# Inspection robot for process plants

**What it is.** A wheeled robot with a lifting sensor mast that patrols a plant on its own.

**Who needs it and why**
- Petrochemical operators send people past the same gauges, valves and hot spots several times a day, in areas where gas may be present.
- The robot makes the round, stops, looks, measures gas and reports.

**Business**
- 50 robots a year
- Build cost up to 40,000 US dollars, sensors and tooling included

**Getting about**
- At most 720 mm wide, 950 mm long with its cables, and 1,900 mm high with the mast down
- Turns round in a walkway 1,000 mm wide
- At least 0.8 m/s on the level; climbs 10° ramps and holds on them without power
- At most 220 kg, for the service van's tail lift

**Looking**
- Camera at least 1,850 mm above the floor when raised, reached within 30 s
- Looks in every direction, from the floor to overhead pipes
- Carries 10 kg of extra instruments on the mast

**Duty and power**
- Six hours on a charge, at an average of 250 W
- Charges at the plant's wireless posts: 48 V, 10 A, coil axis 230 ± 5 mm above the floor. Charging by hand is also possible.

**Handling**
- Takes a 400 N lean on the bodywork over the middle of any wheel
- Takes a 300 N sideways push at the top of the lowered mast
- Can be stopped at the robot and by radio

**Environment and standards**
- Outdoors, hosed down: IP66 for everything electrical
- Explosive gas: IIB T4 Gb, with IEC 60079-0 for static charge

The designer's answer:

## What the plant asks, in numbers

I size for 260 kg, payload included. A rigid chassis on uneven ground can stand on two diagonal wheels, so one wheel carries 260 × 9.81 / 2 = 1,275 N. A 10° ramp pulls with 260 × 9.81 × sin 10° = 443 N.

## Turning in a one-metre walkway

1. **Skid steering.** With steered front wheels at 35° lock, even this short 381 mm wheelbase turns about a point 381 / tan 35° = 544 mm from its middle. The outer tyres then sweep a circle over 1.7 m across. Turning on the spot, the widest corner is a mudguard's, 318 mm along and 351 mm across: a circle of 947 mm.

2. **One motor a side, with a chain to the second wheel.** Four motors would double the drives, brakes and cables, against the cost aim.
   - Scrubbing round at a grip of 0.7 needs 0.7 × 2,551 N × 0.1905 m = 340 Nm, or 340 / 0.63 × 0.125 = 67 Nm a side.
   - A 2.4 Nm servo through a 40:1 reducer gives 2.4 × 40 × 0.9 = 86 Nm. The reducer is rated at 110 Nm.
   - At 75 rpm the 250 mm tyres run at 0.98 m/s.
   - The chain sees 86 Nm / 36.6 mm = 2.35 kN at rated torque. One wheel slips at 0.7 × 1,275 × 0.125 = 112 Nm, or 3.05 kN in the chain. An 08B chain breaks at 17.8 kN.

3. **Reducers that hang on their axles.** A torque arm with a rubber bush takes the reaction, 86 / 0.145 = 593 N. Nothing in the weldment has to line up with the reducer.

4. **Axles in bolted cartridges.** Two 6206 bearings sit 28 mm apart, and the tyre's middle is 78 mm outside the outer one. Weight puts 1,275 × 106 / 28 = 4.8 kN on that bearing. Skidding adds 0.7 × 1,275 × 125 / 28 = 4.0 kN. Chain pull and traction can add 2.35 × 35 / 28 + 0.69 × 106 / 28 = 5.5 kN at right angles to these, so 10.4 kN in all. The inner bearing, nearer the chain, also sees 10.4 kN. Each has a static rating of 11.2 kN.

## A sealed hull without a mould

5. **Welded S235 plate.** A cast hull needs large patterns that 50 a year hardly repay. Laser-cut plate needs none. The lower box is 630 × 430 mm and holds drives and batteries. A narrower upper tier holds the electronics on one tray. The ends and the deck flange are faced after welding, so lids seal on flat metal. Steel costs mass, more than the tail lift allows.

6. **Two 48 V, 20 Ah packs.** They give 2 × 48 × 20 / 250 = 7.7 h and slide out through the end hatches. The charging box sits on the front cover with its coil axis at 232 mm.

7. **Mudguards of 4.76 mm S355.** A 400 N lean, 115 mm out, bends the flange at its two screws: 46,000 / 407 mm³ = 113 MPa. At 3.42 mm it would be 219 MPa.

## Seeing high, passing low

8. **A telescopic mast.** A fixed one that meets the camera height would stand over 1,900 mm. A scissor lift has many open joints to seal and to keep free of play. I use a 177.8 mm square extruded column and a 139.7 mm inner tube that slides on eight acetal pads, with 300 mm of travel. The camera needs 1,850 − 1,555 = 295 mm. With 500 mm it could rock 1.7 mm instead of 0.7 mm, and a 300 N push at the top would turn the robot with 657 Nm instead of 597 Nm. Shims set 0.1 to 0.2 mm of play a side.

9. **A Tr24x5 screw, driven by a worm.** The screw locks itself. The worm turns the drive through a right angle, so the motor lies on the deck and takes no height from the mast.
   - Moving mast, head and payload are about 25.6 kg, or 251 N.
   - The 0.64 Nm motor gives 0.64 × 10 × 0.65 × 2π / 0.005 × 0.25 = 1,300 N. I rate it at 1,200 N.
   - 3,000 rpm / 10 × 5 mm = 25 mm/s, so the full stroke takes 12 s.

10. **A head hung in a portal.** The drum hangs under a roof on two posts, which leaves the yoke free to turn below it. A slip ring lets it pan without end. If the roof joint is taken as a hinge, the 300 N push bends each post's 30 mm neck to 150 × 199 / 315 mm³ = 95 MPa.
    - Pan: a 2 Nm servo through 4:1 is rated at 5 Nm. Turning the head's mass needs under 0.1 Nm; the rest is for the 150 mm seal.
    - Tilt: 2 kg lying 20 mm off the axis would need 0.4 Nm. The servo gives 2 Nm directly.

## Static charge in a gas area

11. **Metal outside, where it can be.** IIB Gb allows 10,000 mm² of insulating plastic. The mast's side covers are about 260 × 330 mm, so they are cast in A356. Sand moulds suit 50 of each hand; a die would not pay. The charging lid can't be metal, because the field must pass, so it is antistatic acetal and drains through its screws. Antistatic tyres lead to the floor.

## Stopping

12. **Spring brakes on both drives.** They hold 1.2 × 40 × 2 / 0.125 = 768 N, 1.7 times the ramp's pull. Brakes of 1.6 Nm could slow the loaded robot by 0.40 g, and tip it backward with the mast up. Two deck buttons, one a side, and a radio receiver open both channels of a safety relay. It orders a ramped stop, then removes torque after 1 s.

## Making

- Hull, tier, trim: laser-cut steel, folded where needed; hull and tier are welded
- Deck, end covers, mast foot, yoke arms: laser-cut 6061, then milled or drilled
- Cartridges, rims, drum, pan plate, cup and spindle: turned 6061
- Axles, worm: turned 42CrMo4 with ground seats
- Column, inner tube: sawn extrusion
- Side covers: sand-cast; yoke cheeks: investment-cast
- Pads, battery guides: milled acetal
- Bought: motors, reducers, chains, bearings, seals, lead screw, bellows, batteries, electronics, sensors

## Cables

- Two head cables climb the mast in an energy chain and loop out of the cap to plugs on the drum.
- Gas detector, lift motor and encoder have rear plugs that fit no other's socket.
- The deck's leads are long enough to unplug while it hangs over the hull.

## Assembly and service

1. Weld, machine and paint the hull.
2. Bolt in the cartridges; fit chains, tensioners and drives. Tighten the reducer clamps last.
3. Lower the loaded tray in; fit the front battery, cover and charging box.
4. Build the gearbox and the mast at the bench, and bolt the mast to the deck.
5. Hang the deck over the hull, plug it in and screw it down.
6. Fit the lift motor, side covers, head, rear battery, trim and wheels.

For service, four M10 eyebolts lift deck and mast together. With the mast up, a window behind the left side cover bares the oil plugs and the screw.

## Check against the brief

- Width: met, 710 mm. Length: met, about 840 mm over cables. Height: met, 1,692 mm.
- Turning: met, 947 mm.
- Mass: **missed**, about 251 kg by estimate; to be weighed. The steel hull, about 86 kg, is the cause. It must be welded from aluminium plate, which needs no mould either: half as thick again, it weighs 86 × 2.7 / 7.85 × 1.5 = 44 kg, and the robot about 209 kg. That leaves 11 kg for the protective gas supply and the taller head, neither of them weighed yet. Still to be worked out are the room that thicker plate takes from drives and covers, the fatigue of its seams under the wheels' loads, and the depth of its threads.
- Speed: met, 0.98 m/s on the level. Ramp: met for climbing, 2 × 86 / 0.125 = 1,376 N against 443 N, and for holding, 768 N. It creeps at 0.2 m/s on slopes over 5°.
- Camera: met, 1,855 mm in 12 s.
- All-round view: **missed** steeply up and down. The mast's cap hides the floor within at least 1.8 m, or 2.2 m with the mast up. The head's own skirt blocks the view more than atan(45 / 84) = 28° above level, so overhead pipes can be seen only from a distance. The posts also hide a strip on each side, so the robot must turn. The head must stand upright on the cap, without posts, on arms long enough to see the floor past it; 1,900 − 1,692 = 208 mm of height is free for that. Its pan cup, then turned over, must shield the pan seal from the rain and let the water run off. Its arms and pan bearings must take the 300 N push that the posts take now. The stroke must shrink by as much as the camera rises. Below 902 − 676 = 226 mm of stroke the inner tube stays behind the service window, and needs an opening there too.
- Payload: met. The cap's other screws hold mast and bellows, so four M6 threads along its front edge, clear of the head, take the instruments. 10 kg, 150 mm ahead of them, pull each with 98 × 150 / 8 / 4 = 460 N. Whatever of them stands above the cap hides part of the camera's view ahead.
- Six hours: met, 7.7 h at 250 W.
- Charging: met, coil at 232 mm, with a socket for charging by hand.
- 400 N lean: met, 113 MPa against S355's 355 MPa. 300 N push: met with the mast down, 300 × 1.69 = 507 Nm against 776 Nm; the posts' 95 MPa stay below the 115 MPa at which 6061-T6 yields beside a weld. Raised, it's met too: 300 × 1.99 = 597 Nm against the weight's 251 × 9.81 × 0.315 = 776 Nm. The wheels stand nearly as far out as 720 mm allows, for the sake of the lighter hull and the taller head. At 209 kg and 1,900 mm the lowered push, 300 × 1.9 = 570 Nm, meets 209 × 9.81 × 0.315 = 646 Nm; with the wheels 35 mm further in it would meet only 574 Nm.
- Stops: met. Each side of the deck has a button, because one on the right is a long reach from the left.
- IP66: to be tested for hull and head. The mast only sheds rain, so its terminal box and its limit switches are bought to IP66, both rated for IIB T4 Gb. Lift motor, gas detector, buttons, isolator, antenna, front sensors and flameproof glands have no IP rating in the parts list yet, and must be ordered to IP66.
- IIB T4 Gb: **missed** in the hull and the head. An explosion of about 0.8 MPa would load the hull's flat floor to 0.45 × 0.8 × 414² / 4.76² = 2,700 MPa, and plate thick enough would be too heavy. The hull must be kept under a slight pressure of protective gas, and whatever in it isn't protected on its own must go dead when that pressure falls. Still to be worked out are the gas supply for six hours, the purging before a start, and the protection of the battery cells, which can't be switched off. The head needs this gas too: its pan joint, a 0.6 mm gap only 3 mm long behind a rubber lip, is no flame path, and the slip ring inside can spark. The lidar, the ultrasonic sensor, the air probe, the antenna, the charging receiver, the charging socket and the outer plugs are bought without an Ex rating, and must give way to rated ones. The rest is to be tested: flame paths and explosion pressure are unproved. Static charge: met by area; the largest insulating face is the lidar's window, 101 × 41 = 4,100 mm².
- Cost: not costed. Parts, sensors, tooling and the changes above must be added up against the 40,000 dollars before release. Plate without tooling, two drives and sand castings serve it.

Other weak spots: raised, the tubes overlap by 384 mm between pad centres, and the camera can still rock up to 0.7 mm either way. Raised and loaded, the robot tips backward at an estimated 0.35 g. The brakes cause 768 / (261 × 9.81) = 0.30 g, which leaves little, so it creeps in reverse. With the mast down it tips forward at about 0.43 g, and sooner with the taller head. On the lighter robot the brakes could reach 768 / (209 × 9.81) = 0.37 g, so its tipping must be worked out anew.

Open points:
- The model that follows doesn't have the aluminium hull, the upright head, the protective gas and the parts still to be bought to IP66 or with an Ex rating yet.
- Its release waits for all of them, for the costing, and for the tests of IP66 and IIB T4 Gb.

design.py (build123d, millimetres) builds the pieces and their assembly, and ends with product, the parts list, where each made piece names the folder of its shop programs. Its other words: bodies: what moves as one, the first standing still; joins: how the copies of a body hold; joints: a tree, each at 0 in the pose drawn; stops: copies that meet at the end of a range; couples: gears, screws, belts and cables; rolls: how it runs on the floor; cables: drawn only; order: each copy with the way it comes from, and how far; show: about six seconds of the product at work; along: threaded on before the wire is fixed; slings: cloth or cord fast to two bodies; yearly: how many are made in a year; spec: the ratings, loads, sizes and flows of such a product; drives: what moves each axis; tools: tool points with their payload. Part 1 of 5:

FILE: design.py
"""Skid-steer inspection robot for process plants, with a lifting mast and a pan-tilt camera. Its front is at -x, its left side at -y."""
from math import asin, atan2, copysign, cos, degrees, hypot, pi, radians, sin, tan

from build123d import *


# Stock sheet and plate
T09, T12, T19, T30, T34, T48, T64, T79, T95, T127, T159, T190 = 0.91, 1.21, 1.9, 3.04, 3.42, 4.76, 6.35, 7.94, 9.53, 12.7, 15.88, 19.05

# ISO metric screws, and the lidar's 1/4-20 UNC
UNC, UNC_PITCH = 6.35, 1.27
PITCH = {3: 0.5, 4: 0.7, 5: 0.8, 6: 1, 8: 1.25, 10: 1.5}
CLEAR = {3: 3.4, 4: 4.5, 5: 5.5, 6: 6.6, 8: 9}
COUNTERBORE = {3: 6.5, 4: 8, 5: 10, 6: 11, 8: 15}
EXPANSION_HOLE = 4.2  # for the M3 screws of the plastic lid, which grows and shrinks on the metal under it
CAP_HEAD = {3: (5.5, 2.5), 4: (7, 3), 5: (8.5, 4), 6: (10, 5), UNC: (9.5, 4.76), 8: (13, 6), 10: (16, 8)}  # head, key
BUTTON_HEAD = {3: (5.7, 1.65, 2), 4: (7.6, 2.2, 2.5), 5: (9.5, 2.75, 3), 6: (10.5, 3.3, 4), 8: (14, 4.4, 5)}  # head, height, key
SUNK_HEAD = 2.24  # diameters, ISO 10642

# Hull: half sizes, and heights above the floor
HULL_X, HULL_Y, HULL_BOTTOM = 315, 215, 64
SKIM = 1  # faced off the hull's ends and the deck's flange after welding
END_PLATE, FLANGE_PLATE = T95 - SKIM, T127 - SKIM
CORNER_BEVEL = 5  # the upright corners are welded from outside only, in this bevel, clear of the covers' screws
INSIDE_X, INSIDE_Y, FLOOR_TOP = HULL_X - END_PLATE, HULL_Y - T79, HULL_BOTTOM + T48
SHOULDER_TOP, SHOULDER_INSET = 490, 3
WALL_TOP = SHOULDER_TOP - T127
LEDGE_X, LEDGE_Y, LEDGE_TOP, LEDGE_BEND = 145, 166, 430, 5
TIER_X, TIER_Y = 274, 190
OPENING_X, OPENING_Y = TIER_X - T79, TIER_Y - T48
DECK_X, DECK_Y, DECK_TOP = 333, 252, 656
DECK_SEAM = DECK_TOP - T190
TIER_TOP = DECK_SEAM - FLANGE_PLATE
DECK_SCREWS = [(x, y) for x in (-311, 311) for y in (-105, 0, 105)] + [(x, y) for x in (-311, -150, 0, 150, 311) for y in (-230, 230)]
LIFTING_POINTS = [(x, y) for x in (-230, 230) for y in (-230, 230)]  # plugged; they take DIN 580 M10 eyebolts, to sling or tow the robot or to lift the deck
DECK_CORD = (288, 208, 30)  # half length, half width, corner
DECK_POCKETS, DECK_POCKET_DEPTH = [((-20, -150), (496, 74)), ((-20, 150), (496, 74)), ((72, 0), (384, 160))], 10  # middle, size
CORD, GROOVE_WIDTH, GROOVE_DEPTH, SCREW_SINK, POCKET_CORNER = 3, 4, 2.4, 8.4, 12

# End covers and the charging box, about the covers' middle
COVER_Z, COVER_Y, COVER_H, COVER_CORNER, COVER_CHAMFER = 232, 218, 168, 28, 3
FIELD_Y, FIELD_H, FIELD_DEPTH = 186, 138, 6
FIELD = T190 - FIELD_DEPTH
HATCH_Y, HATCH_H, COVER_POCKET = 175, 130, (280, 236, 5)
COVER_CORD = (186, 141, 25)
COVER_DOWELS, COVER_DOWEL_HOLE = [(-150, 155), (150, 155)], (8.4, 13)  # a cover hangs on them while its screws are out
COVER_NOTCHES, NOTCH_RUN = [(u, v) for u in (-202, 202) for v in (-68, 0, 68)], 24  # these screws' seats are open to the edge
COVER_SCREWS = [(u, v) for u in (-197, 197) for v in (-146, 146)] + [(u, v) for u in (-100, 0, 100) for v in (-155, 155)] + COVER_NOTCHES
HANDLE_Y, HANDLE_SPAN, HANDLE_HEIGHT, HANDLE_ROD, HANDLE_BEND, HANDLE_THREAD = 168, 100, 26, 7.94, 12, 9
BOX_Y, BOX_H, BOX_CUT, BOX_DEPTH, BOX_RIM, BOX_BEND = 142, 112, 34, 62, 15, 10
BOX_SCREWS = [(u, v) for u in (-150, 150) for v in (-65, 65)]
LID, LID_CHAMFER, LID_NOTCH, LID_NOTCHES, LID_PANEL = 14, 4, 5, [(130, 18, 6), (18, 120, 6)], (93, 52, 3)
LID_SCREWS = [(u, s * (BOX_H - T64 / 2)) for u in (-55, 55) for s in (-1, 1)] + [(s * (BOX_Y - T64 / 2), v) for v in (-50, 50) for s in (-1, 1)]
BOX_ENTRY, GROMMET_HOLE, BOX_CHAMFER, PANEL_CHAMFER = 78, 16, 2, 1.5
LID_LAP = 0.5  # the lid laps the wall, which leaves 1.5 of stock outside its holes
BOX_DRAIN, BONDED_SEAL = 7, 1
RECEIVER_SCREWS = [(u, v) for u in (-108, 108) for v in (-50, 50)]

# Wheels and axles; lengths along an axle count from the robot's middle plane
CHAIN_PITCH, SPROCKET_TEETH, CHAIN_PLATE, TOOTH_WIDTH, SPROCKET_HUB = 12.7, 18, 11.8, 7.2, (56, 28)  # ISO 606 08B-1
CHAIN_R = CHAIN_PITCH / 2 / sin(pi / SPROCKET_TEETH)
AXLE_X, AXLE_Z = 15 * CHAIN_PITCH, 125
TYRE_R, TYRE_IN, TYRE_OUT, TYRE_SEAT, TYRE_CROWN, TREADS, TREAD_DEPTH = 125, 275, 355, 101, 7, 12, 2
RIM_R, RIM_LIP, DISH_R, WEB_IN, WEB_OUT = 92, 347, 79, 315, 323
WHEEL_PCD, HUB_R, HUB_IN, HUB_PILOT = 62, 38, 303, 18
SPIGOT_D, CARTRIDGE_PCD, CARTRIDGE_FLANGE, CARTRIDGE_IN, CARTRIDGE_OUT = 84, 102, 10, 196, 266
SPOT_FACE_D, SPOT_FACE = 120, 0.8  # under each cartridge's flange, square to its bore
INNER_BEARING, OUTER_BEARING, BUSH_Y, SEAL_Y = 201, 229, 247, 259  # 6206 bearings, 30 x 62 x 16
SPACER, CIRCLIP_GROOVE, AXLE_THREAD, HUB_THREAD = OUTER_BEARING - INNER_BEARING - 16, 2.15, 12, 13
RING_ROOT, RING_GROOVE = 80.8, (210, 212.7)  # ISO 3601 groove for a 2 mm cord
AXLE_SEAT, SEAL_LAND, SEAT_LEAD_IN = 30.01, 36, 1  # k6 and h11, both ground
SPROCKET_Y = INNER_BEARING - T30 - SPROCKET_HUB[1]
CHAIN_Y = SPROCKET_Y + TOOTH_WIDTH / 2
IDLER_END, STUB_END, SPROCKET_KEY, STUB_KEY = 160, 106, 185, 130
SPROCKET_SEAT, STUB_SEAT = (12.5, SPROCKET_KEY, 8, 4, 22), (11, STUB_KEY, 6, 3.5, 36)  # key seats: shaft's radius, place, width, depth, length

# Each reducer hangs on its axle and is clamped to it; a torque arm with a rubber bush keeps it from turning, so nothing in the hull must line up with it
REDUCER_FACE, REDUCER_FLANGE, REDUCER_PILOT, MOTOR_SEAT, MOTOR_Y, WHEEL_RATIO = 130, 12, 80, 85, 15, 40
REDUCER_SCREWS = [(u, v) for u in (-56, 56) for v in (-30, 30)]
OUTPUT_CLAMP, CLAMP_SCREW = (56, 144, 158), (20, 8, 151)  # the ring's diameter and its two faces; the seat of its screw
TORQUE_REACH, TORQUE_LEAN, TORQUE_EYE_R, TORQUE_THREAD = 145, 30, 27, 22
TORQUE_EYE = (-TORQUE_REACH * sin(radians(TORQUE_LEAN)), TORQUE_REACH * cos(radians(TORQUE_LEAN)))
TORQUE_BUSH = (14, 35, 20, 16)  # bore, outside, and the lengths of its inner and outer sleeve; the bore leaves its M10 screw 2 all round
TORQUE_BUSH_Y = REDUCER_FACE + (T127 - TORQUE_BUSH[2]) / 2
TORQUE_BOSS = INSIDE_Y - TORQUE_BUSH_Y - TORQUE_BUSH[2]

# Chain tensioners: an idler on a slotted slide presses the upper run down, and takes up 21, or 2 % of the chain
TENSIONER_TEETH, TENSIONER_TRAVEL, TENSIONER_BEARING = 15, 55, (10, 30, 9)
TENSIONER_AT = (-7 * CHAIN_PITCH, AXLE_Z + CHAIN_R + CHAIN_PITCH / 2 / sin(pi / TENSIONER_TEETH))
SLIDE_WIDTH, SLIDE_CLAMPS = 36, (55, 90)  # the screws' heights above the idler
SLIDE_SCREWS = [(TENSIONER_AT[0], TENSIONER_AT[1] + height) for height in SLIDE_CLAMPS]
IDLER_POST = INSIDE_Y - T95 - CHAIN_Y - TENSIONER_BEARING[2] / 2

# Side trim, ports and mudguards
TRIM_X, TRIM_Y = 313, 233
BOSS = TRIM_Y - T12 - HULL_Y
BAND_BOTTOM, BAND_KNEE, BAND_NECK, BAND_TOP, SILL_KNEE, SILL_TOP, ARCH_R = 236, 350, 412, 432, 120, 204, 62
PANEL_EDGE, PANEL_SLOPE = 284, (212, 136)
GUARD_TOP, GUARD_FLAT, GUARD_TIP, GUARD_DROP, GUARD_LIP, GUARD_Y = 282, 70, 128, 36, 22, 351
GUARD_BEND, GUARD_FLANGE = 6, 60.5
GUARD_HOLES = [(-52, 250), (52, 250)]
GUARD_SCREWS = [(x + u, v) for x in (-AXLE_X, AXLE_X) for u, v in GUARD_HOLES]
SILL_SCREWS = [(x + u, 165) for x in (-AXLE_X, AXLE_X) for u in (-80, 80)]
PORT_Z, PORT_D, PORT_BORE, PORT_PCD, PORT_FIXING = 247, 90, 50, 74, 36
VENT_AT, VENT_D, VENT_HEIGHT, VENT_PCD, VENT_BORE, VENT_RECESS = (-40, 543), 82, 17, 62, 40, 4
VENT_RING, VENT_SINK = 24, 6  # radius of its O-ring's groove, depth of its screws' heads
FRONT_GLANDS, GLAND_BOSS, GLAND_THREAD = [(-130, 593), (130, 593)], 34, 14
SONAR_AT, PROBES = (0, 550), [(-14, 598), (0, 505)]
CONNECTORS = {"Detector": (16, 12, 19, 40), "Motor": (25, 23, 27, 60), "Encoder": (20, 17, 22, 45), "Head": (16, 16, 21, 33), "Ethernet": (16, 12, 19, 40)}  # threads of neck and nose, plug's diameter and length
REAR_USES, HEAD_USES = ("Detector", "Motor", "Encoder"), ("Head", "Ethernet")  # no plug fits another's socket
REAR_SOCKETS = [(-140, 528), (-100, 528), (-60, 528)]
SOCKET_FLANGE, SOCKET_NOSE = 5, 9
PUSH_BUTTON = [(14, 0), (14, 12, 1), (11, 12), (11, 9), (10, 9), (10, 11, 0.5), (0, 11)]
RESET_AT, RELEASE_AT, HULL_BREATHER_AT = (-10, 580), (30, 580), (150, 528)  # on the rear wall

# Inside the hull
PACK, PACK_AT, PACK_PLATE, PACK_EAR, PACK_TONGUE, PACK_PLUG = (300, 112, 200), (-75, 94), 4, 13, (20, 40), (-110, 12)  # the plug's place and height
RAIL_Y, RAIL_WIDTH, RAIL_LENGTH, KEEPER_X, KEEPER_PLAY = 44, 20, 350, 153, 0.5
GUIDE_HEIGHT, GUIDE_PLAY, GUIDE_LIP, GUIDE_FLARE, GUIDE_SCREW, GUIDE_SINK, GUIDE_SLEEVE = 24, 1, (6, 10), (40, 4), 100, 11, 9  # lip's thickness and height; flare's length and depth
PACK_SEAT = T95 + GUIDE_HEIGHT  # level with the hatch's sill
WALL_UNIT, WALL_UNIT_AT = (80, 50, 60), (-235, 320)  # charge switch and contactor, with their fuses, just inside the hatches
ISOLATOR_STUD, CHARGE_FUSE = (-16, 30, -21), (18, 16)  # the isolator's battery terminal, and the fuse that stands on it
TRAY_X, TRAY_Y, TRAY_TOP = 215, 162, LEDGE_TOP + T64
TRAY_SCREWS = [(x, y) for x in (-100, 100) for y in (-174, 174)]
UNITS = {  # length, width, height, and places on the tray
    "Computer": ((170, 110, 60), [(-112, -102)]), "Converter": ((110, 70, 40), [(62, -122)]), "Safety relay": ((100, 22.5, 100), [(130, 87)]),
    "Servo drive": ((130, 36, 95), [(130, -50), (130, 0), (130, 50)]), "Inertial unit": ((36, 36, 20), [(0, 0)]), "Ethernet switch": ((100, 60, 30), [(-130, 0)]),
    "Radio": ((70, 55, 25), [(0, 120)]), "Barrier block": ((90, 40, 70), [(130, 125)]), "Stop receiver": ((60, 40, 30), [(0, 60)])}
EAR = 7
BOARD_AT, BOARD_SIZE, BOARD_THICK, BOARD_PLUG, STANDOFF = (-133, 98), (156, 120), 1.6, 11, 8
BOARD_HOLES = [(u, v) for u in (-73, 0, 73) for v in (-55, 0, 55)]

# On the deck
LIDAR_X, LIDAR_D, PEDESTAL_D, PEDESTAL_HEIGHT, PEDESTAL_EAR, LIDAR_PINS, LIDAR_CABLE = -225, 103, 112, 27, 63, 44.45, 25
PEDESTAL_FOOT, PEDESTAL_EAR_R, PEDESTAL_ROOF, LIDAR_PIN_SEAT, LIDAR_THREAD = 8, 8, 6.5, 3.98, 7.1
PEDESTAL_HOLLOW = (76, PEDESTAL_HEIGHT - PEDESTAL_ROOF)
ANTENNA_AT, DETECTOR_AT, DETECTOR_EAR, DETECTOR_TURN = (-142, 8), (270, -182), 39, -62
STOP_BUTTONS = [(10, -160), (245, 160)]  # one a side

# Mast; x and y count from its axis
MAST_X, STROKE, OVERRUN = 110, 300, 5
FOOT_TOP = DECK_TOP + T95
FOOT_FRONT, FOOT_REAR, FOOT_Y, FOOT_EDGE, FOOT_SCREW_Y = -221, 121, 112, 3, 101.5  # the screws' heads clear the column's weld
FOOT_SCREWS = [(x, y) for x in (-210, -48, 102) for y in (-FOOT_SCREW_Y, FOOT_SCREW_Y)]
FOOT_DOWELS, DOWEL_SEAT = [(-130, -FOOT_SCREW_Y), (30, FOOT_SCREW_Y)], (7.97, 13)
TWIN_CABLE, NOSE_CABLE, TERMINALS_AT = 5, (-165, 45), (-135, -10)
TERMINAL_BOX, TERMINAL_GLANDS = (90, 40, 45), (14, 15, (15, -16, -34))  # the glands' diameter, height, and places along the box
COLUMN, COLUMN_WALL, COLUMN_CORNER, COLUMN_TOP = 88.9, 4.76, 6.35, 1400  # extruded, so that the pads meet no seam
SERVICE_WINDOW = (-30, 812), (52, 180)  # middle and size, under the left side cover: with the mast up it bares the oil plugs and the screw
TUBE, TUBE_WALL, TUBE_CORNER, TUBE_BOTTOM = 69.85, 4.76, 7.94, FOOT_TOP + 5 + OVERRUN
# Pads: width, holes, level, shift on each wall (clear of the worm's slot and the window), and height. Those in the mouth stand proud, to be held by
FOOT_PAD, MOUTH_PAD = (60, 18, 698, (22, -30, -22, 30), 40), (120, 45, 1382, (0, 0, 0, 0), 60)
PAD_THICK, PAD_SINK, SHIM = 13.2, 6.5, T09  # shims are picked to leave 0.1 to 0.2 a side
FLAG_Y, FLAG_Z, FLAG_LENGTH, FLAG_HOLE, SWITCH_HOLE, SWITCH_CABLE_AT, BREATHER_AT = -45, 930, 34, 9, 9, (-70, 700), (-35, FOOT_TOP + 15)
SWITCH_SIZE, DUCT, DUCT_Z = (16, 28, 8), 8, (760, 1190)
# A switch trips when the flag's edge is still 3 from its middle; it is set in its slots to do so 2 beyond the stroke, before the buffer. Housing and bellows cover the slots
SWITCH_REACH, SWITCH_TRIP, SWITCH_SLOT = 3, 2, 6
SWITCH_OFFSET = FLAG_LENGTH / 2 + SWITCH_REACH + SWITCH_TRIP
SWITCH_Z = (FLAG_Z - SWITCH_OFFSET, FLAG_Z + STROKE + SWITCH_OFFSET)
NOSE_X, NOSE_KNEE, NOSE_TOP = -200, 919, 1006
NOSE_SLOPE = (NOSE_TOP - NOSE_KNEE) / (-COLUMN - NOSE_X)
NOSE_SCREWS = [(NOSE_X + 18, -55), (NOSE_X + 18, 55)]
WELD_RELIEF = 6  # the cheeks' corners clear the column's weld
SIDE_COVER = [(-187, 76, 674, 1002, 916), (-168, 59, 690, 986, 905), (-150, 39, 694, 971, 901), (-134, 29, 705, 959, 894), (-125, 21, 714, 950, 888)]  # front, rear, bottom, top, knee
SIDE_COVER_STEPS, SIDE_COVER_SINK, SIDE_COVER_PANEL = (8, 32, 37), 1, 1.5
SIDE_COVER_HOLE, SIDE_COVER_SEAT = 4.2, 7  # its screws span column and housing; their seats are left bare, and earth it
CAST_WALL, CAST_DRAFT, CAST_FILLET = 4, 2, 3  # the side covers' draft and fillets
CHEEK_SCREWS, COLUMN_SCREWS = [(-178, 683), (-178, 911)], [(-70, 993), (67, 993), (67, 683)]
BELLOWS, BELLOWS_BORE, BELLOWS_FOLD, BELLOWS_SEAT, CAP_Z = 110, 95, 13, 1221, 1455
BELLOWS_PITCHES = [1.5] * 24 + [11, 15, 17, 21, 23, 25, 27, 27]  # from the bottom; the top fold takes the rest
BELLOWS_SCREWS = [p for s in (-1, 1) for p in ((-103, s * 103), (45, s * 103), (103, s * 103), (s * 103, 0))]
CAP_TOP, PLUG_Z = CAP_Z + T64, CAP_Z - T159
CAP_SCREWS = [(x, y) for x in (-35, 35) for y in (-35, 35)]
CAP_GLANDS = [(83, -45), (45, 83)]
PAYLOAD_SCREWS = [(-103, y) for y in (-75, -45, 45, 75)]  # M6, for instruments; the bellows' frame closes them below
TUBE_CABLE_Z, CABLE_SLOT = 1423, 16  # the cables are laid into slots that are open at the top
PLUG_HALF, PLUG_CUT, PLUG_HOLE = TUBE - TUBE_WALL - 0.25, 36, 17  # they stand up through its cut corners while the tube goes on

# The energy chain stands between a post on the foot and a riser that hangs on the mast's plug, so it is wired at the bench
CARRIER, CARRIER_ROOM, CARRIER_R, CARRIER_PITCH, CARRIER_Y = (15, 26.5), (10, 20), 48, 20, 48.5  # height and width, outside and inside
CARRIER_FIXED, CARRIER_MOVING, CARRIER_BEND = 1115, 855, 1145  # levels of its two ends and its bend, with the mast down
CARRIER_BRACKET, CARRIER_HOLE = (3.4, 24), 7
RISER_Y, RISER_FLANGE, RISER_BEND, RISER_BOTTOM, RISER_NECK, RISER_HOLE = (-35, 61.5), 20, 3.2, 825, -26, 7.5
RISER_X = PLUG_HALF - T30
CABLE_LOOP, CLIP_Z, CLIP_EAR = 33, (880, 1050, 1220), -15.5
CLIP_Y = CARRIER_Y - 2 * CABLE_LOOP
CARRIER_REAR = RISER_X - CARRIER[0] / 2
CARRIER_FRONT = CARRIER_REAR - 2 * CARRIER_R
MAST_CABLE = (CARRIER_FRONT, CARRIER_Y)
CARRIER_POST, CARRIER_POST_TOP = (12.7, 25.4), 1390
CARRIER_POST_X = CARRIER_FRONT - CARRIER[0] / 2 - CARRIER_POST[0] / 2

# Lift gearing; heights count from the worm's axis
WORM_Z, WORM_MODULE, WORM_STARTS, WHEEL_TEETH, WORM_PD, SCREW_LEAD = 775, 2, 2, 20, 24, 5
LEAD_ANGLE = degrees(asin(WORM_STARTS * WORM_MODULE / WORM_PD))
AXIAL_MODULE = WORM_MODULE / cos(radians(LEAD_ANGLE))  # worm and wheel share the normal module
WHEEL_PD = AXIAL_MODULE * WHEEL_TEETH
WORM_Y = -(WORM_PD + WHEEL_PD) / 2
WORM_LEAD = WORM_STARTS * pi * AXIAL_MODULE
WORM_HALF, WORM_SHOULDER, WORM_END, WORM_KEY, COUPLING_X = 16, 29, 62, 56, 50
COUPLING_D, COUPLING_HUB, COUPLING_DISC, COUPLING_TONGUE = 30, 12, 10, (6, 4)
WORM_SEAT, JOURNAL, SLEEVE_LAND, SLEEVE_LENGTH = (7, WORM_KEY, 5, 3, 10), 15.01, 24, 20  # journals k6
CASE_X, CASE_Y, CASE_TOP, CASE_BORE, CASE_CAP = 41.275, (-57.15, 31.75), 34, 48, 7
CASE_SCREWS = [(x, y) for x in (-32, 32) for y in (-47, 21)]
GEAR_COVER_SCREWS = [(x, y) for x in (-24, 24) for y in (-24, 24)]
WORM_CAP_SCREWS = [(u, v) for u in (-16.5, 16.5) for v in (-16.5, 16.5)]
CAP_SPIGOT, COUPLING_HOLE, WORM_SLOT = (27, 31.9, CASE_X - WORM_SHOULDER - 9 - 0.1), 51, 38
WORM_SLOT_TOP = WORM_Z + 12  # 11 above the coupling when the tube lands on its buffers
SUMP_D, SUMP_FLOOR, SUMP_WALL, OIL_PLUG, OIL_THREAD = 34, -42, 8, 8, 12.5
OIL_PLUGS = [((-20, 0), 16), ((-12, -37), 49)]  # filler, which sets the level at the worm's axis, and drain: place and depth
WHEEL_HUB, WHEEL_HUB_R, WHEEL_FACE, WHEEL_KEYWAY, GEAR_COVER_TOP = 16, 13, 14, (5.04, 10.8), 42
WHEEL_R = WHEEL_PD / 2 + 1.5 * WORM_MODULE
THROAT_R, WHEEL_ROOT_R = WORM_PD / 2 - WORM_MODULE, WORM_PD / 2 + 1.25 * WORM_MODULE  # the wheel's tips and roots are curved about the worm's axis
FLANK_FEET = {0: 14, 2: 13.7, 4: 13.2, 6: 13.2, 8: 13.6}  # at each height, the radius of the worm at which the wheel's flank gives way to a round root
NUT_Z, NUT_FLANGE, NUT_LENGTH, PUSH_D, PUSH_BORE, PUSH_PCD = 62, 10, 45, 50.8, 34.92, 43
TIP_Z = NUT_Z + NUT_LENGTH + STROKE + OVERRUN
BUFFER, TIP_BUSH = 8, 20
PUSH_LENGTH = PLUG_Z - WORM_Z - NUT_Z - NUT_FLANGE
LIFT_MOTOR_X, STAND_X, STAND_HOLE = COLUMN + 0.5, 130, 53
STAND_RELIEF = (COUNTERBORE[8], 1)  # in the deck, under the tips of the stand's screws

# Head; heights count from the tilt axis
TILT_Z, HEAD_R, ROOF_R, POST_Y, POST_X = 1555, 82, 98, 93, (-7, 23)
SKIRT_BOTTOM, CUP_FLOOR, CUP_DECK, PAN_PLATE_Z, DRUM_Z, DRUM_CEILING, DRUM_TOP, DRUM_BORE = 45, 62, 66, 88, 94, 124, 129, 72
DRUM_PCD, DRUM_GLANDS, DRUM_GLAND_Z, CUP_R = 154, (-20, 20), 112, 84
PAN_SEAL, PAN_LAND, PAN_RING, PAN_HUB, PAN_GAP, DRUM_PILOT = (150, 158, 5), 81, 3, 29.5, 0.6, (16, 2)
SOCKET_SEAT = (26, 1.2)  # a spot face for each socket's O-ring
CONTROLLER, CONTROLLER_X, RING_CHANNEL = (54, 24, 14), 44, (32, 44, 12)  # the channel in the drum's ceiling leads the slip ring's cores over the gear: middle, length, width
SPINDLE_BORE, SPINDLE_OUTLET, RING_SOCKET = 16, CUP_DECK + 6, 12
TILT_STOP_R, TILT_STOP_SLOT, TILT_STOP_DEPTH, TILT_OVERRUN, TILT_PIN_SEAT = 36, 4.5, 5, 3, (3.98, 7)
POST_HOLES, GUSSET_X = (0, 16), -38
TIE_Z, CABLE_LEAN = 1560, 4
PAN_BEARINGS, SPINDLE_TOP, SPINDLE_PCD, SPINDLE_PILOT = (78, 89), 96, 31, 22  # 6808 bearings, 40 x 52 x 7
PAN_MODULE, PAN_TEETH, PINION_TEETH, GEAR_FACE, GEAR_PLAY = 1, 80, 20, 7, 0.06
PAN_SEAT, PAN_JOURNAL, TILT_SEAT = 51.99, 39.97, 24.03  # M7, and two slip fits for retaining compound
PINION_X = -PAN_MODULE * (PAN_TEETH + PINION_TEETH) / 2
GEAR_HUB, GEAR_FLOOR, GEAR_RECESS, PINION_FACE = 18.5, 8, 38, 9
SERVO_D, SERVO_HEIGHT, SERVO_CHAMFER, SERVO_EAR, SERVO_LUG, SERVO_SEAT = 40, 34, 4, 24, (12, 17), 40.05  # the lugs' two faces count from the output's
SERVO_HEX, SERVO_STUB, SERVO_COLLAR, SERVO_TURN, SLIP_RING_EAR = 10, 5, 0.5, 125, 11.5
PAN_SERVO_FACE = SPINDLE_TOP + SERVO_LUG[1]
PINION_HEX, BARREL_HEX = SERVO_HEX + 0.08, SERVO_HEX + 0.05  # the hexagons drive; retaining compound takes up their play
BARREL_R, BARREL_Y, BARREL_FLAT, ARM_Y = 60, 44, -42, 46
ARM_OUT = ARM_Y + T79
TILT_SERVO_FACE = ARM_OUT - SERVO_LUG[0]
ARM_OUTLINE = [(-52, CUP_FLOOR), (-52, 24), (-42, -28), (42, -28), (52, 24), (52, CUP_FLOOR)]
ARM_HOLES, YOKE_SCREWS = (-22, 22), [(-45, 30), (45, 30), (-36, -21), (36, -21)]
CHEEK_RIM, CHEEK_INSIDE, CHEEK_COLLAR = SKIRT_BOTTOM - 0.5, ARM_Y - 0.6, (HEAD_R - 5, 7, 0.2)  # the collar's inner radius, its height, and half its seam
CHEEK_SEAT, CHEEK_FILLET = ARM_OUT + 4, 0.5  # the screws' seats are left bare, and earth the cheek
# The cameras' lead lies in a loose coil about the tilt axis, in the right cheek: its 470 of free length wind half a turn tighter, to a radius of 23, and don't twist
COIL_R, COIL_TURNS, COIL_Y, COIL_ROOM, LEAD_BEND = 29, 2, (66, 57), (33, 68.5), 12
CUP_GROMMET, CUP_GROMMET_Y, CUP_LEAD_Z = 10, 63, 74.5  # the leads stay under the pan servo, which passes over them
ZOOM, THERMAL, ZOOM_PLUG = (60, 50, 90), (38, 22, 28), 4
CAMERA_POCKET, CAMERA_WELL, STUB_BORE = (64, 76, 10, 91), (44, 94.5), 16  # length, width, corner and depth; the well takes the rear plug
FACE_SCREWS = [(x, y) for x in (-35, 35) for y in (-33, 33)]
ZOOM_Y, THERMAL_Y, ZOOM_HOLES, THERMAL_HOLES = -11, 26, [(-25, -17), (25, 17)], [(-15, 0), (15, 0)]
WINDOWS, WINDOW_THICK = [(ZOOM_Y, 46), (THERMAL_Y, 18)], 2

UP, DOWN = (Align.CENTER, Align.CENTER, Align.MIN), (Align.CENTER, Align.CENTER, Align.MAX)
FACING = {"+z": ((1, 0, 0), (0, 0, 1)), "-z": ((1, 0, 0), (0, 0, -1)), "-y": ((1, 0, 0), (0, -1, 0)), "+y": ((-1, 0, 0), (0, 1, 0)), "+x": ((0, 1, 0), (1, 0, 0)), "-x": ((0, -1, 0), (-1, 0, 0))}


def at(x=0, y=0, z=0, way="+z"):
    """A place whose z points that way; on an upright face its y points up."""
    return Plane((x, y, z), *FACING[way]).location


def on(face, points, z=0):
    """Places at the points of a face, z above it."""
    return [face * Pos(u, v, z) for u, v in points]


def top(points, z):
    return on(at(), points, z)


def under(points, z):
    return [at(u, v, z, "-z") for u, v in points]


def ring(pcd, count, start=0, centre=(0, 0)):
    return [(centre[0] + pcd / 2 * cos(radians(start + 360 * k / count)), centre[1] + pcd / 2 * sin(radians(start + 360 * k / count))) for k in range(count)]


def pair(half, centre=(0, 0), upright=False):
    return ring(2 * half, 2, 90 * upright, centre)


def moved_by(points, u, v):
    return [(a + u, b + v) for a, b in points]


def drilled(places, d, depth):
    with Locations(*places):
        Cylinder(d / 2, depth, align=DOWN, mode=Mode.SUBTRACT)


def tapped(places, m, depth, blind=False, run_out=3):
    """Threads at their major diameter; a blind one has its core drilled some pitches deeper."""
    drilled(places, m, depth)
    if blind:
        drilled(places, round(m - PITCH[m], 1), depth + run_out * PITCH[m])


def counterbored(places, m, sink, depth):
    drilled(places, CLEAR[m], depth)
    drilled(places, COUNTERBORE[m], sink)


def countersunk(places, m, depth):
    drilled(places, CLEAR[m], depth)
    with Locations(*places):
        Cone(CLEAR[m] / 2, SUNK_HEAD * m / 2, (SUNK_HEAD * m - CLEAR[m]) / 2, align=DOWN, mode=Mode.SUBTRACT)


def pointed(places, d, depth):
    """A blind hole for a pin, with the drill's point under it."""
    drilled(places, d, depth)
    core = round(d - 0.2, 1) / 2
    with Locations(*places), Locations((0, 0, -depth)):
        Cone(0, core, core / tan(radians(59)), align=DOWN, mode=Mode.SUBTRACT)


def block(x0, x1, y0, y1, z0, z1, mode=Mode.ADD):
    with Locations(((x0 + x1) / 2, (y0 + y1) / 2, (z0 + z1) / 2)):
        Box(abs(x1 - x0), abs(y1 - y0), abs(z1 - z0), mode=mode)


def discs(places, d, height):
    with Locations(*places):
        Cylinder(d / 2, height, align=UP)


def outline(points, corner=0, plane=Plane.XY):
    with BuildSketch(plane) as sketch:
        with BuildLine():
            Polyline(*points, close=True)
        make_face()
        if corner:
            fillet(sketch.vertices(), corner)
    return sketch.sketch


def turned(profile, mode=Mode.ADD):
    """Revolves (radius, z) points about z; a third number chamfers that corner."""
    points = []
    for before, p, after in zip([profile[-1], *profile], profile, [*profile[1:], profile[0]]):
        here = Vector(p[:2])
        points += [here + (Vector(q[:2]) - here).normalized() * p[2] for q in (before, after)] if len(p) > 2 else [here]
    revolve(outline(points, plane=Plane.XZ), Axis.Z, mode=mode)


def bent(points, thickness, radius, plane):
    """The section of a bent strip. Its one face runs through the points; the metal lies to their left."""
    p = [Vector(q) for q in points]
    left = [Vector(-(b - a).Y, (b - a).X).normalized() for a, b in zip(p, p[1:])]
    other = [q + (a + b) * thickness / (1 + a.dot(b)) for q, a, b in zip(p, [left[0], *left], [*left, left[-1]])]
    turns_left = [a.cross(b).Z > 0 for a, b in zip(left, left[1:])]
    with BuildSketch(plane) as sketch:
        with BuildLine():
            FilletPolyline(*p, radius=[radius + thickness * t for t in turns_left])
            FilletPolyline(*other, radius=[radius + thickness * (not t) for t in turns_left])
            Line(p[0], other[0])
            Line(p[-1], other[-1])
        make_face()
    return sketch.sketch


def band(half_x, half_y, corner, width):
    with BuildSketch() as sketch:
        RectangleRounded(2 * half_x + width, 2 * half_y + width, corner + width / 2)
        RectangleRounded(2 * half_x - width, 2 * half_y - width, corner - width / 2, mode=Mode.SUBTRACT)
    return sketch.sketch


def octagon(half_x, half_y, cut):
    return [(half_x, cut - half_y), (half_x, half_y - cut), (half_x - cut, half_y), (cut - half_x, half_y), (-half_x, half_y - cut), (-half_x, cut - half_y), (cut - half_x, -half_y), (half_x - cut, -half_y)]


def key_seat(radius, z, width, depth, length):
    """A DIN 6885 seat on the +y side of a shaft along z."""
    with BuildSketch(Plane(at(0, radius - depth, z, "+y"))) as sketch:
        SlotOverall(length, width, rotation=90)
    extrude(sketch.sketch, depth + 1, mode=Mode.SUBTRACT)


def flank_angle(helix):
    """The 20 degree pressure angle, seen along the axis of a helical wheel."""
    return atan2(tan(radians(20)), cos(radians(helix)))


def teeth(module, count, backlash):
    """A 20 degree involute wheel with a tooth on +x."""
    pitch = module * count / 2
    base = pitch * cos(flank_angle(0))
    root, tip = pitch - 1.25 * module, pitch + module
    involute = lambda r: (t := max((r / base) ** 2 - 1, 0) ** 0.5) - atan2(t, 1)
    half = lambda r: (pi * pitch / count - backlash) / 2 / pitch + involute(pitch) - involute(r)
    polar = lambda r, a: (r * cos(a), r * sin(a))
    foot = root + module / 4
    start = max(base, foot)
    radii = (start, (start + tip) / 2, tip)
    edges = []
    for k in range(count):
        a, b = 2 * pi * k / count, 2 * pi * (k + 1) / count
        edges += [Edge.make_three_point_arc(*[polar(r, a + s * half(r)) for r in radii]) for s in (-1, 1)]
        edges += [Edge.make_line(polar(tip, a - half(tip)), polar(tip, a + half(tip))), Edge.make_three_point_arc(polar(foot, a + half(start)), polar(root, (a + b) / 2), polar(foot, b - half(start)))]
        edges += [Edge.make_line(polar(foot, a + s * half(start)), polar(start, a + s * half(start))) for s in (-1, 1) if start > foot]
    return Face(Wire.combine(edges)[0])


# ---------------------------------------------------------------- Hull weldment

def make_hull_floor():
    with BuildPart() as part:
        Box(2 * INSIDE_X, 2 * INSIDE_Y, T48, align=UP)
    return part.part


def make_hull_side():
    with BuildPart() as part:
        block(-INSIDE_X, INSIDE_X, HULL_BOTTOM, WALL_TOP, 0, T79)
        chamfer(part.edges().filter_by(Axis.Y).group_by(Axis.Z)[-1], CORNER_BEVEL)
        with BuildSketch(), Locations((0, LEDGE_TOP - T48 + 50)):
            RectangleRounded(2 * LEDGE_X, 100, LEDGE_BEND + T48)
        extrude(amount=T79, mode=Mode.SUBTRACT)
        for axle in pair(AXLE_X, (0, AXLE_Z)):
            drilled(top([axle], T79), SPIGOT_D, T79)
            drilled(top([axle], T79), SPOT_FACE_D, SPOT_FACE)
            with Locations(*top([axle], T79 - SPOT_FACE)):
                Cone(SPIGOT_D / 2, SPIGOT_D / 2 + SEAT_LEAD_IN, SEAT_LEAD_IN, align=DOWN, mode=Mode.SUBTRACT)
            tapped(top(ring(CARTRIDGE_PCD, 6, centre=axle), T79), 8, T79)
        drilled(top([(0, PORT_Z)], T79), PORT_BORE - 2, T79)
        tapped(top(pair(PORT_FIXING, (0, PORT_Z)), T79), 5, T79)
        tapped(top(SLIDE_SCREWS, T79), 8, T79)
        tapped(top(pair(WALL_UNIT[0] / 2 + EAR, WALL_UNIT_AT), T79), 4, T79)
    return part.part


def make_hull_end():
    with BuildPart() as part:
        block(-HULL_Y, HULL_Y, HULL_BOTTOM - COVER_Z, WALL_TOP - COVER_Z, 0, END_PLATE)
        with BuildSketch():
            RectangleRounded(2 * HATCH_Y, 2 * HATCH_H, 20)
        extrude(amount=END_PLATE, mode=Mode.SUBTRACT)
        tapped(top(COVER_SCREWS, END_PLATE), 8, END_PLATE)
        drilled(top(COVER_DOWELS, END_PLATE), DOWEL_SEAT[0], END_PLATE)
    return part.part


def make_hull_shoulder():
    x, y = HULL_X - SHOULDER_INSET, HULL_Y - SHOULDER_INSET
    with BuildPart() as part:
        with BuildSketch() as plan:
            Polygon((LEDGE_X, -y), (x, -y), (x, y), (LEDGE_X, y), (LEDGE_X, OPENING_Y), (OPENING_X, OPENING_Y), (OPENING_X, -OPENING_Y), (LEDGE_X, -OPENING_Y), align=None)
            fillet(plan.vertices().group_by(Axis.X)[-1], 6)
        extrude(amount=T127)
    return part.part


def make_hull_ledge():
    """Closes the step in the hull's side, and carries the tray."""
    z = LEDGE_TOP - T48
    with BuildPart() as part:
        extrude(bent([(-LEDGE_X, SHOULDER_TOP), (-LEDGE_X, z), (LEDGE_X, z), (LEDGE_X, SHOULDER_TOP)], T48, LEDGE_BEND, Plane.XZ.offset(LEDGE_Y)), HULL_Y - LEDGE_Y, dir=(0, -1, 0))
        tapped(top([p for p in TRAY_SCREWS if p[1] < 0], LEDGE_TOP), 4, T48)
    return part.part


def make_tier_side():
    with BuildPart() as part:
        with BuildSketch():
            with Locations((0, (SHOULDER_TOP + TIER_TOP) / 2)):
                Rectangle(2 * TIER_X, TIER_TOP - SHOULDER_TOP)
            with Locations((0, LEDGE_TOP + 50)):
                RectangleRounded(2 * (LEDGE_X - T48), 100, LEDGE_BEND)
        extrude(amount=T48)
        drilled(top([VENT_AT], T48), VENT_BORE + 0.4, T48)
        tapped(top(ring(VENT_PCD, 6, 30, VENT_AT), T48), 4, T48)
    return part.part


def make_tier_front():
    with BuildPart() as part:
        block(-OPENING_Y, OPENING_Y, SHOULDER_TOP, TIER_TOP, 0, T79)
        drilled(top(FRONT_GLANDS, T79), 16, T79)
        tapped(top([SONAR_AT], T79), 20, T79)  # M20 x 1.5
        tapped(top(PROBES, T79), 12, T79)  # M12 x 1.5
    return part.part


def make_tier_rear():
    with BuildPart() as part:
        block(-OPENING_Y, OPENING_Y, SHOULDER_TOP, TIER_TOP, 0, T79)
        tapped(top([RESET_AT, RELEASE_AT, HULL_BREATHER_AT], T79), 20, T79)  # M20 x 1.5
        for use, place in zip(REAR_USES, REAR_SOCKETS):
            tapped(top([place], T79), CONNECTORS[use][0], T79)  # 1.5 pitch
    return part.part


def make_deck_flange():
    with BuildPart() as part:
        with BuildSketch():
            RectangleRounded(2 * DECK_X, 2 * DECK_Y, 4)
            Rectangle(2 * OPENING_X, 2 * OPENING_Y, mode=Mode.SUBTRACT)
        extrude(amount=FLANGE_PLATE)
        tapped(top(DECK_SCREWS, FLANGE_PLATE), 8, FLANGE_PLATE)
    return part.part


def make_torque_boss():
    with BuildPart() as part:
        turned([(0, 0), (15, 0), (15, TORQUE_BOSS, 0.5), (0, TORQUE_BOSS)])
        tapped([at(z=TORQUE_BOSS)], 10, TORQUE_THREAD, blind=True)
    return part.part


PACK_SCREWS = pair(RAIL_Y, (-PACK[0] / 2 - PACK_EAR, 0), True)


def make_battery_rail():
    with BuildPart() as part:
        Box(RAIL_LENGTH, RAIL_WIDTH, T95, align=UP)
        tapped(top([(PACK_SCREWS[0][0], 0), *pair(GUIDE_SCREW)], T95), 6, T95)
    return part.part


def make_battery_guide():
    """The pack slides on it, and its flared lip steers the tongue into the keeper. It is screwed on once the drives are in."""
    (thickness, height), (run, flare), end = GUIDE_LIP, GUIDE_FLARE, RAIL_LENGTH / 2 - 3
    inner = PACK[1] / 2 + GUIDE_PLAY - RAIL_Y
    outer = inner + thickness
    with BuildPart() as part:
        with BuildSketch(), Locations((0, (outer - RAIL_WIDTH / 2) / 2)):
            RectangleRounded(RAIL_LENGTH, outer + RAIL_WIDTH / 2, 2)
        extrude(amount=GUIDE_HEIGHT)
        lip = [(run - end, inner), (end - run, inner), (end, inner + flare), (end, outer), (-end, outer), (-end, inner + flare)]
        extrude(outline(lip, 0.8, Plane.XY.offset(GUIDE_HEIGHT)), height)
        drilled(top(pair(GUIDE_SCREW), GUIDE_HEIGHT), COUNTERBORE[6], GUIDE_SINK)
        drilled(top(pair(GUIDE_SCREW), GUIDE_HEIGHT), GUIDE_SLEEVE, GUIDE_HEIGHT)
        drilled(top(pair(PACK_SCREWS[0][0]), GUIDE_HEIGHT), CLEAR[6], GUIDE_HEIGHT)
    return part.part


def make_battery_keeper():
    """A bridge over the pack's tongue, so that its far end needs no screw."""
    half, height = PACK_TONGUE[1] / 2 + GUIDE_PLAY + KEEPER_PLAY, PACK_SEAT + PACK_PLATE + KEEPER_PLAY
    with BuildPart() as part:
        block(-half - 10, half + 10, 0, height + 12, 0, T64)
        block(-half, half, 0, height, 0, T64, Mode.SUBTRACT)
    return part.part


def make_trim_boss():
    with BuildPart() as part:
        turned([(3, 0), (7.5, 0), (7.5, BOSS, 0.5), (3, BOSS)])  # M6 through
    return part.part


def make_gland_boss():
    with BuildPart() as part:
        turned([(9.25, 0), (14, 0), (14, GLAND_BOSS, 0.5), (10, GLAND_BOSS), (10, GLAND_BOSS - GLAND_THREAD), (9.25, GLAND_BOSS - GLAND_THREAD)])  # M20 x 1.5
    return part.part


def make_port_sleeve():
    height = TRIM_Y - HULL_Y
    with BuildPart() as part:
        turned([(PORT_BORE / 2, 0), (PORT_D / 2, 0), (PORT_D / 2, height, 0.5), (PORT_BORE / 2, height, 0.5)])
        tapped(top(ring(PORT_PCD, 8), height), 4, 9, blind=True)
    return part.part


# ---------------------------------------------------------------- Lids, charging box and trim

DETECTOR_SCREWS = ring(2 * DETECTOR_EAR, 2, DETECTOR_TURN)
MAST_ENTRY, NOSE_ENTRY, LIDAR_ENTRY = *moved_by([MAST_CABLE, NOSE_CABLE], MAST_X, 0), (LIDAR_X + LIDAR_CABLE, 0)

def make_deck():
    with BuildPart() as part:
        with BuildSketch():
            RectangleRounded(2 * DECK_X, 2 * DECK_Y, 4)
        extrude(amount=T190)
        extrude(band(*DECK_CORD, GROOVE_WIDTH), GROOVE_DEPTH, mode=Mode.SUBTRACT)
        with BuildSketch():
            for middle, size in DECK_POCKETS:
                with Locations(middle):
                    RectangleRounded(*size, POCKET_CORNER)
        extrude(amount=DECK_POCKET_DEPTH, mode=Mode.SUBTRACT)
        counterbored(top(DECK_SCREWS, T190), 8, SCREW_SINK, T190)
        tapped(top(moved_by(FOOT_SCREWS, MAST_X, 0), T190), 8, 12.5, blind=True, run_out=1.6)
        pointed(top(moved_by(FOOT_DOWELS, MAST_X, 0), T190), *DOWEL_SEAT)
        drilled(top(pair(STAND_HOLE, (MAST_X + STAND_X, WORM_Y), True), T190), *STAND_RELIEF)
        tapped(top(LIFTING_POINTS, T190), 10, T190)
        tapped(top(STOP_BUTTONS, T190), 20, T190)  # M20 x 1.5
        tapped(top(pair(PEDESTAL_EAR, (LIDAR_X, 0), True) + moved_by(DETECTOR_SCREWS, *DETECTOR_AT), T190), 5, 10, blind=True)
        tapped(top([ANTENNA_AT, NOSE_ENTRY, LIDAR_ENTRY], T190), 16, T190)  # M16 x 1.5
        tapped(top([MAST_ENTRY], T190), 25, T190)  # M25 x 1.5
    return part.part


NOTCH_MIDDLES = [(u + copysign(NOTCH_RUN / 2, u), v) for u, v in COVER_NOTCHES]


def make_rear_cover():
    with BuildPart() as part:
        with BuildSketch():
            RectangleRounded(2 * COVER_Y, 2 * COVER_H, COVER_CORNER)
        extrude(amount=T190)
        chamfer(part.faces().sort_by(Axis.Z)[-1].edges(), COVER_CHAMFER)
        with BuildSketch(Plane.XY.offset(FIELD)):
            RectangleRounded(2 * FIELD_Y, 2 * FIELD_H, POCKET_CORNER)
        extrude(amount=FIELD_DEPTH, mode=Mode.SUBTRACT)
        extrude(band(*COVER_CORD, GROOVE_WIDTH), GROOVE_DEPTH, mode=Mode.SUBTRACT)
        with BuildSketch():
            RectangleRounded(*COVER_POCKET[:2], POCKET_CORNER)
        extrude(amount=COVER_POCKET[2], mode=Mode.SUBTRACT)
        counterbored(top(COVER_SCREWS, T190), 8, SCREW_SINK, T190)
        with BuildSketch(Plane.XY.offset(T190)), Locations(*NOTCH_MIDDLES):
            SlotCenterToCenter(NOTCH_RUN, COUNTERBORE[8])
        extrude(amount=-SCREW_SINK, mode=Mode.SUBTRACT)
        pointed(under(COVER_DOWELS, 0), *COVER_DOWEL_HOLE)
        drilled(top([p for u in (-HANDLE_Y, HANDLE_Y) for p in pair(HANDLE_SPAN / 2, (u, 0), True)], FIELD), CLEAR[4], FIELD)
    return part.part


def make_front_cover():
    with BuildPart() as part:
        add(make_rear_cover())
        tapped(top(BOX_SCREWS, FIELD), 5, 9.3, blind=True, run_out=1.6)
    return part.part


def make_handle():
    half = HANDLE_SPAN / 2
    with BuildPart() as part:
        with BuildLine(Plane.YZ) as path:
            FilletPolyline((-half, 0), (-half, HANDLE_HEIGHT), (half, HANDLE_HEIGHT), (half, 0), radius=HANDLE_BEND)
        with BuildSketch(), Locations((0, -half)):
            Circle(HANDLE_ROD / 2)
        sweep(path=path.wire())
        tapped(under(pair(half, upright=True), 0), 4, HANDLE_THREAD, blind=True)
    return part.part


def make_box_base():
    with BuildPart() as part:
        extrude(outline(octagon(BOX_Y + BOX_RIM, BOX_H + BOX_RIM, BOX_CUT + 6), 10), T79)
        chamfer(part.faces().sort_by(Axis.Z)[-1].edges(), BOX_CHAMFER)
        drilled(top(BOX_SCREWS, T79), CLEAR[5], T79)
        tapped(top(RECEIVER_SCREWS, T79), 4, T79)
    return part.part


def make_box_wall():
    """One of two halves; the right one is its mirror image."""
    corners = octagon(BOX_Y, BOX_H, BOX_CUT)
    with BuildPart() as part:
        extrude(bent([(0, -BOX_H), corners[-1], *corners[:3], (0, BOX_H)], T64, BOX_BEND, Plane.XY), BOX_DEPTH, dir=(0, 0, 1))
        tapped(top([p for p in LID_SCREWS if p[0] > 0], BOX_DEPTH), 3, 8, blind=True)
        drilled([at(BOX_ENTRY, BOX_H, BOX_DEPTH / 2, "+y")], GROMMET_HOLE, T64)
        drilled([at(BOX_ENTRY, -BOX_H, BOX_DEPTH / 2, "-y")], BOX_DRAIN, T64)
    return part.part


def make_box_wall_right():
    with BuildPart() as part:
        add(mirror(make_box_wall(), Plane.YZ, mode=Mode.PRIVATE))
    return part.part


def make_box_lid():
    """Antistatic plastic: the charging field passes, and static charge drains into the box through its eight screws, whose seats and threads are bare."""
    with BuildPart() as part:
        extrude(outline(octagon(BOX_Y + LID_LAP, BOX_H + LID_LAP, BOX_CUT), BOX_BEND + T64 + LID_LAP), LID)
        chamfer(part.faces().sort_by(Axis.Z)[-1].edges(), LID_CHAMFER)
        extrude(outline(octagon(*LID_PANEL[:2], 12), 8, Plane.XY.offset(LID)), -LID_PANEL[2], mode=Mode.SUBTRACT)
        chamfer(part.faces().sort_by(Axis.Z)[-1].inner_wires()[0].edges(), PANEL_CHAMFER)
        with BuildSketch(Plane.XY.offset(LID - LID_NOTCH)):
            with Locations(*pair(BOX_H, upright=True)):
                RectangleRounded(*LID_NOTCHES[0])
            with Locations(*pair(BOX_Y)):
                RectangleRounded(*LID_NOTCHES[1])
        extrude(amount=LID_NOTCH, mode=Mode.SUBTRACT)
        drilled(top(LID_SCREWS, LID), EXPANSION_HOLE, LID)
    return part.part


def make_band():
    with BuildPart() as part:
        section = [(TRIM_Y, BAND_BOTTOM), (TRIM_Y, BAND_KNEE), (HULL_Y + T12, BAND_NECK), (HULL_Y + T12, BAND_TOP)]
        extrude(bent(section, T12, 2, Plane((0, 0, 0), (0, 0, 1), (-1, 0, 0))), TRIM_X, both=True)
        extrude(outline([(-120, BAND_BOTTOM), (120, BAND_BOTTOM), (60, 325), (-60, 325)]), TRIM_Y + 1, dir=(0, 0, 1), mode=Mode.SUBTRACT)
        drilled(top(GUARD_SCREWS, TRIM_Y), CLEAR[6], T12)
    return part.part


def arches():
    with BuildSketch() as sketch, Locations(*pair(AXLE_X, (0, AXLE_Z - 50))):
        SlotCenterToCenter(100, 2 * ARCH_R, rotation=90)
    return sketch.sketch


def make_sill():
    with BuildPart() as part:
        section = [(HULL_Y + 4, HULL_BOTTOM + 1), (TRIM_Y, SILL_KNEE), (TRIM_Y, SILL_TOP)]
        extrude(bent(section, T12, 2, Plane((0, 0, 0), (0, 0, 1), (-1, 0, 0))), TRIM_X, both=True)
        extrude(arches(), TRIM_Y + 1, mode=Mode.SUBTRACT)
        extrude(outline([(-60, SILL_TOP), (-45, 170), (45, 170), (60, SILL_TOP)]), TRIM_Y + 1, dir=(0, 0, 1), mode=Mode.SUBTRACT)
        drilled(top(SILL_SCREWS, TRIM_Y), CLEAR[6], T12)
    return part.part


def make_side_panel():
    half = [(TRIM_X, SILL_KNEE + 1), (TRIM_X, PANEL_EDGE), (PANEL_SLOPE[0], PANEL_EDGE), (PANEL_SLOPE[1], BAND_KNEE - 2)]
    with BuildPart() as part:
        extrude(outline(half + [(-u, v) for u, v in reversed(half)]), T12)
        extrude(arches(), T12, mode=Mode.SUBTRACT)
        drilled(top(GUARD_SCREWS + SILL_SCREWS, T12), CLEAR[6], T12)
        drilled(top([(0, PORT_Z)], T12), PORT_BORE, T12)
        drilled(top(ring(PORT_PCD, 8, centre=(0, PORT_Z)), T12), CLEAR[4], T12)
    return part.part


GUARD_LINE = [(GUARD_TIP, GUARD_TOP - GUARD_DROP), (GUARD_FLAT, GUARD_TOP), (-GUARD_FLAT, GUARD_TOP), (-GUARD_TIP, GUARD_TOP - GUARD_DROP)]
GUARD_WIDTH = GUARD_Y - T19 - TRIM_Y - T12


def make_mudguard():
    """Thick enough to be leant on; its wings bear on the side panel."""
    root, relief = GUARD_BEND + T48 + 0.5, GUARD_FLANGE + 3.5
    with BuildPart() as part:
        extrude(bent(GUARD_LINE, T48, GUARD_BEND, Plane.XY), GUARD_WIDTH, dir=(0, 0, 1))
        block(-relief, relief, 0, GUARD_TOP, 0, root, Mode.SUBTRACT)
        extrude(bent([(root, GUARD_TOP), (0, GUARD_TOP), (0, BAND_BOTTOM + 2)], T48, GUARD_BEND, Plane((0, 0, 0), (0, 0, 1), (-1, 0, 0))), GUARD_FLANGE, both=True)
        drilled(top(GUARD_HOLES, T48), CLEAR[6], T48)
    return part.part


def make_mudguard_lip():
    slope = atan2(GUARD_DROP, GUARD_TIP - GUARD_FLAT)
    lower = [(GUARD_TIP - GUARD_LIP * sin(slope), GUARD_TOP - GUARD_DROP - GUARD_LIP * cos(slope)), (GUARD_FLAT - GUARD_LIP * tan(slope / 2), GUARD_TOP - GUARD_LIP)]
    with BuildPart() as part:
        extrude(outline([*GUARD_LINE, *[(-u, v) for u, v in lower], *reversed(lower)], 2), T19)
    return part.part


def make_port_ring():
    with BuildPart() as part:
        Cylinder(PORT_D / 2, T30, align=UP)
        drilled(top([(0, 0)], T30), PORT_BORE, T30)
        drilled(top(ring(PORT_PCD, 8), T30), CLEAR[4], T30)
    return part.part
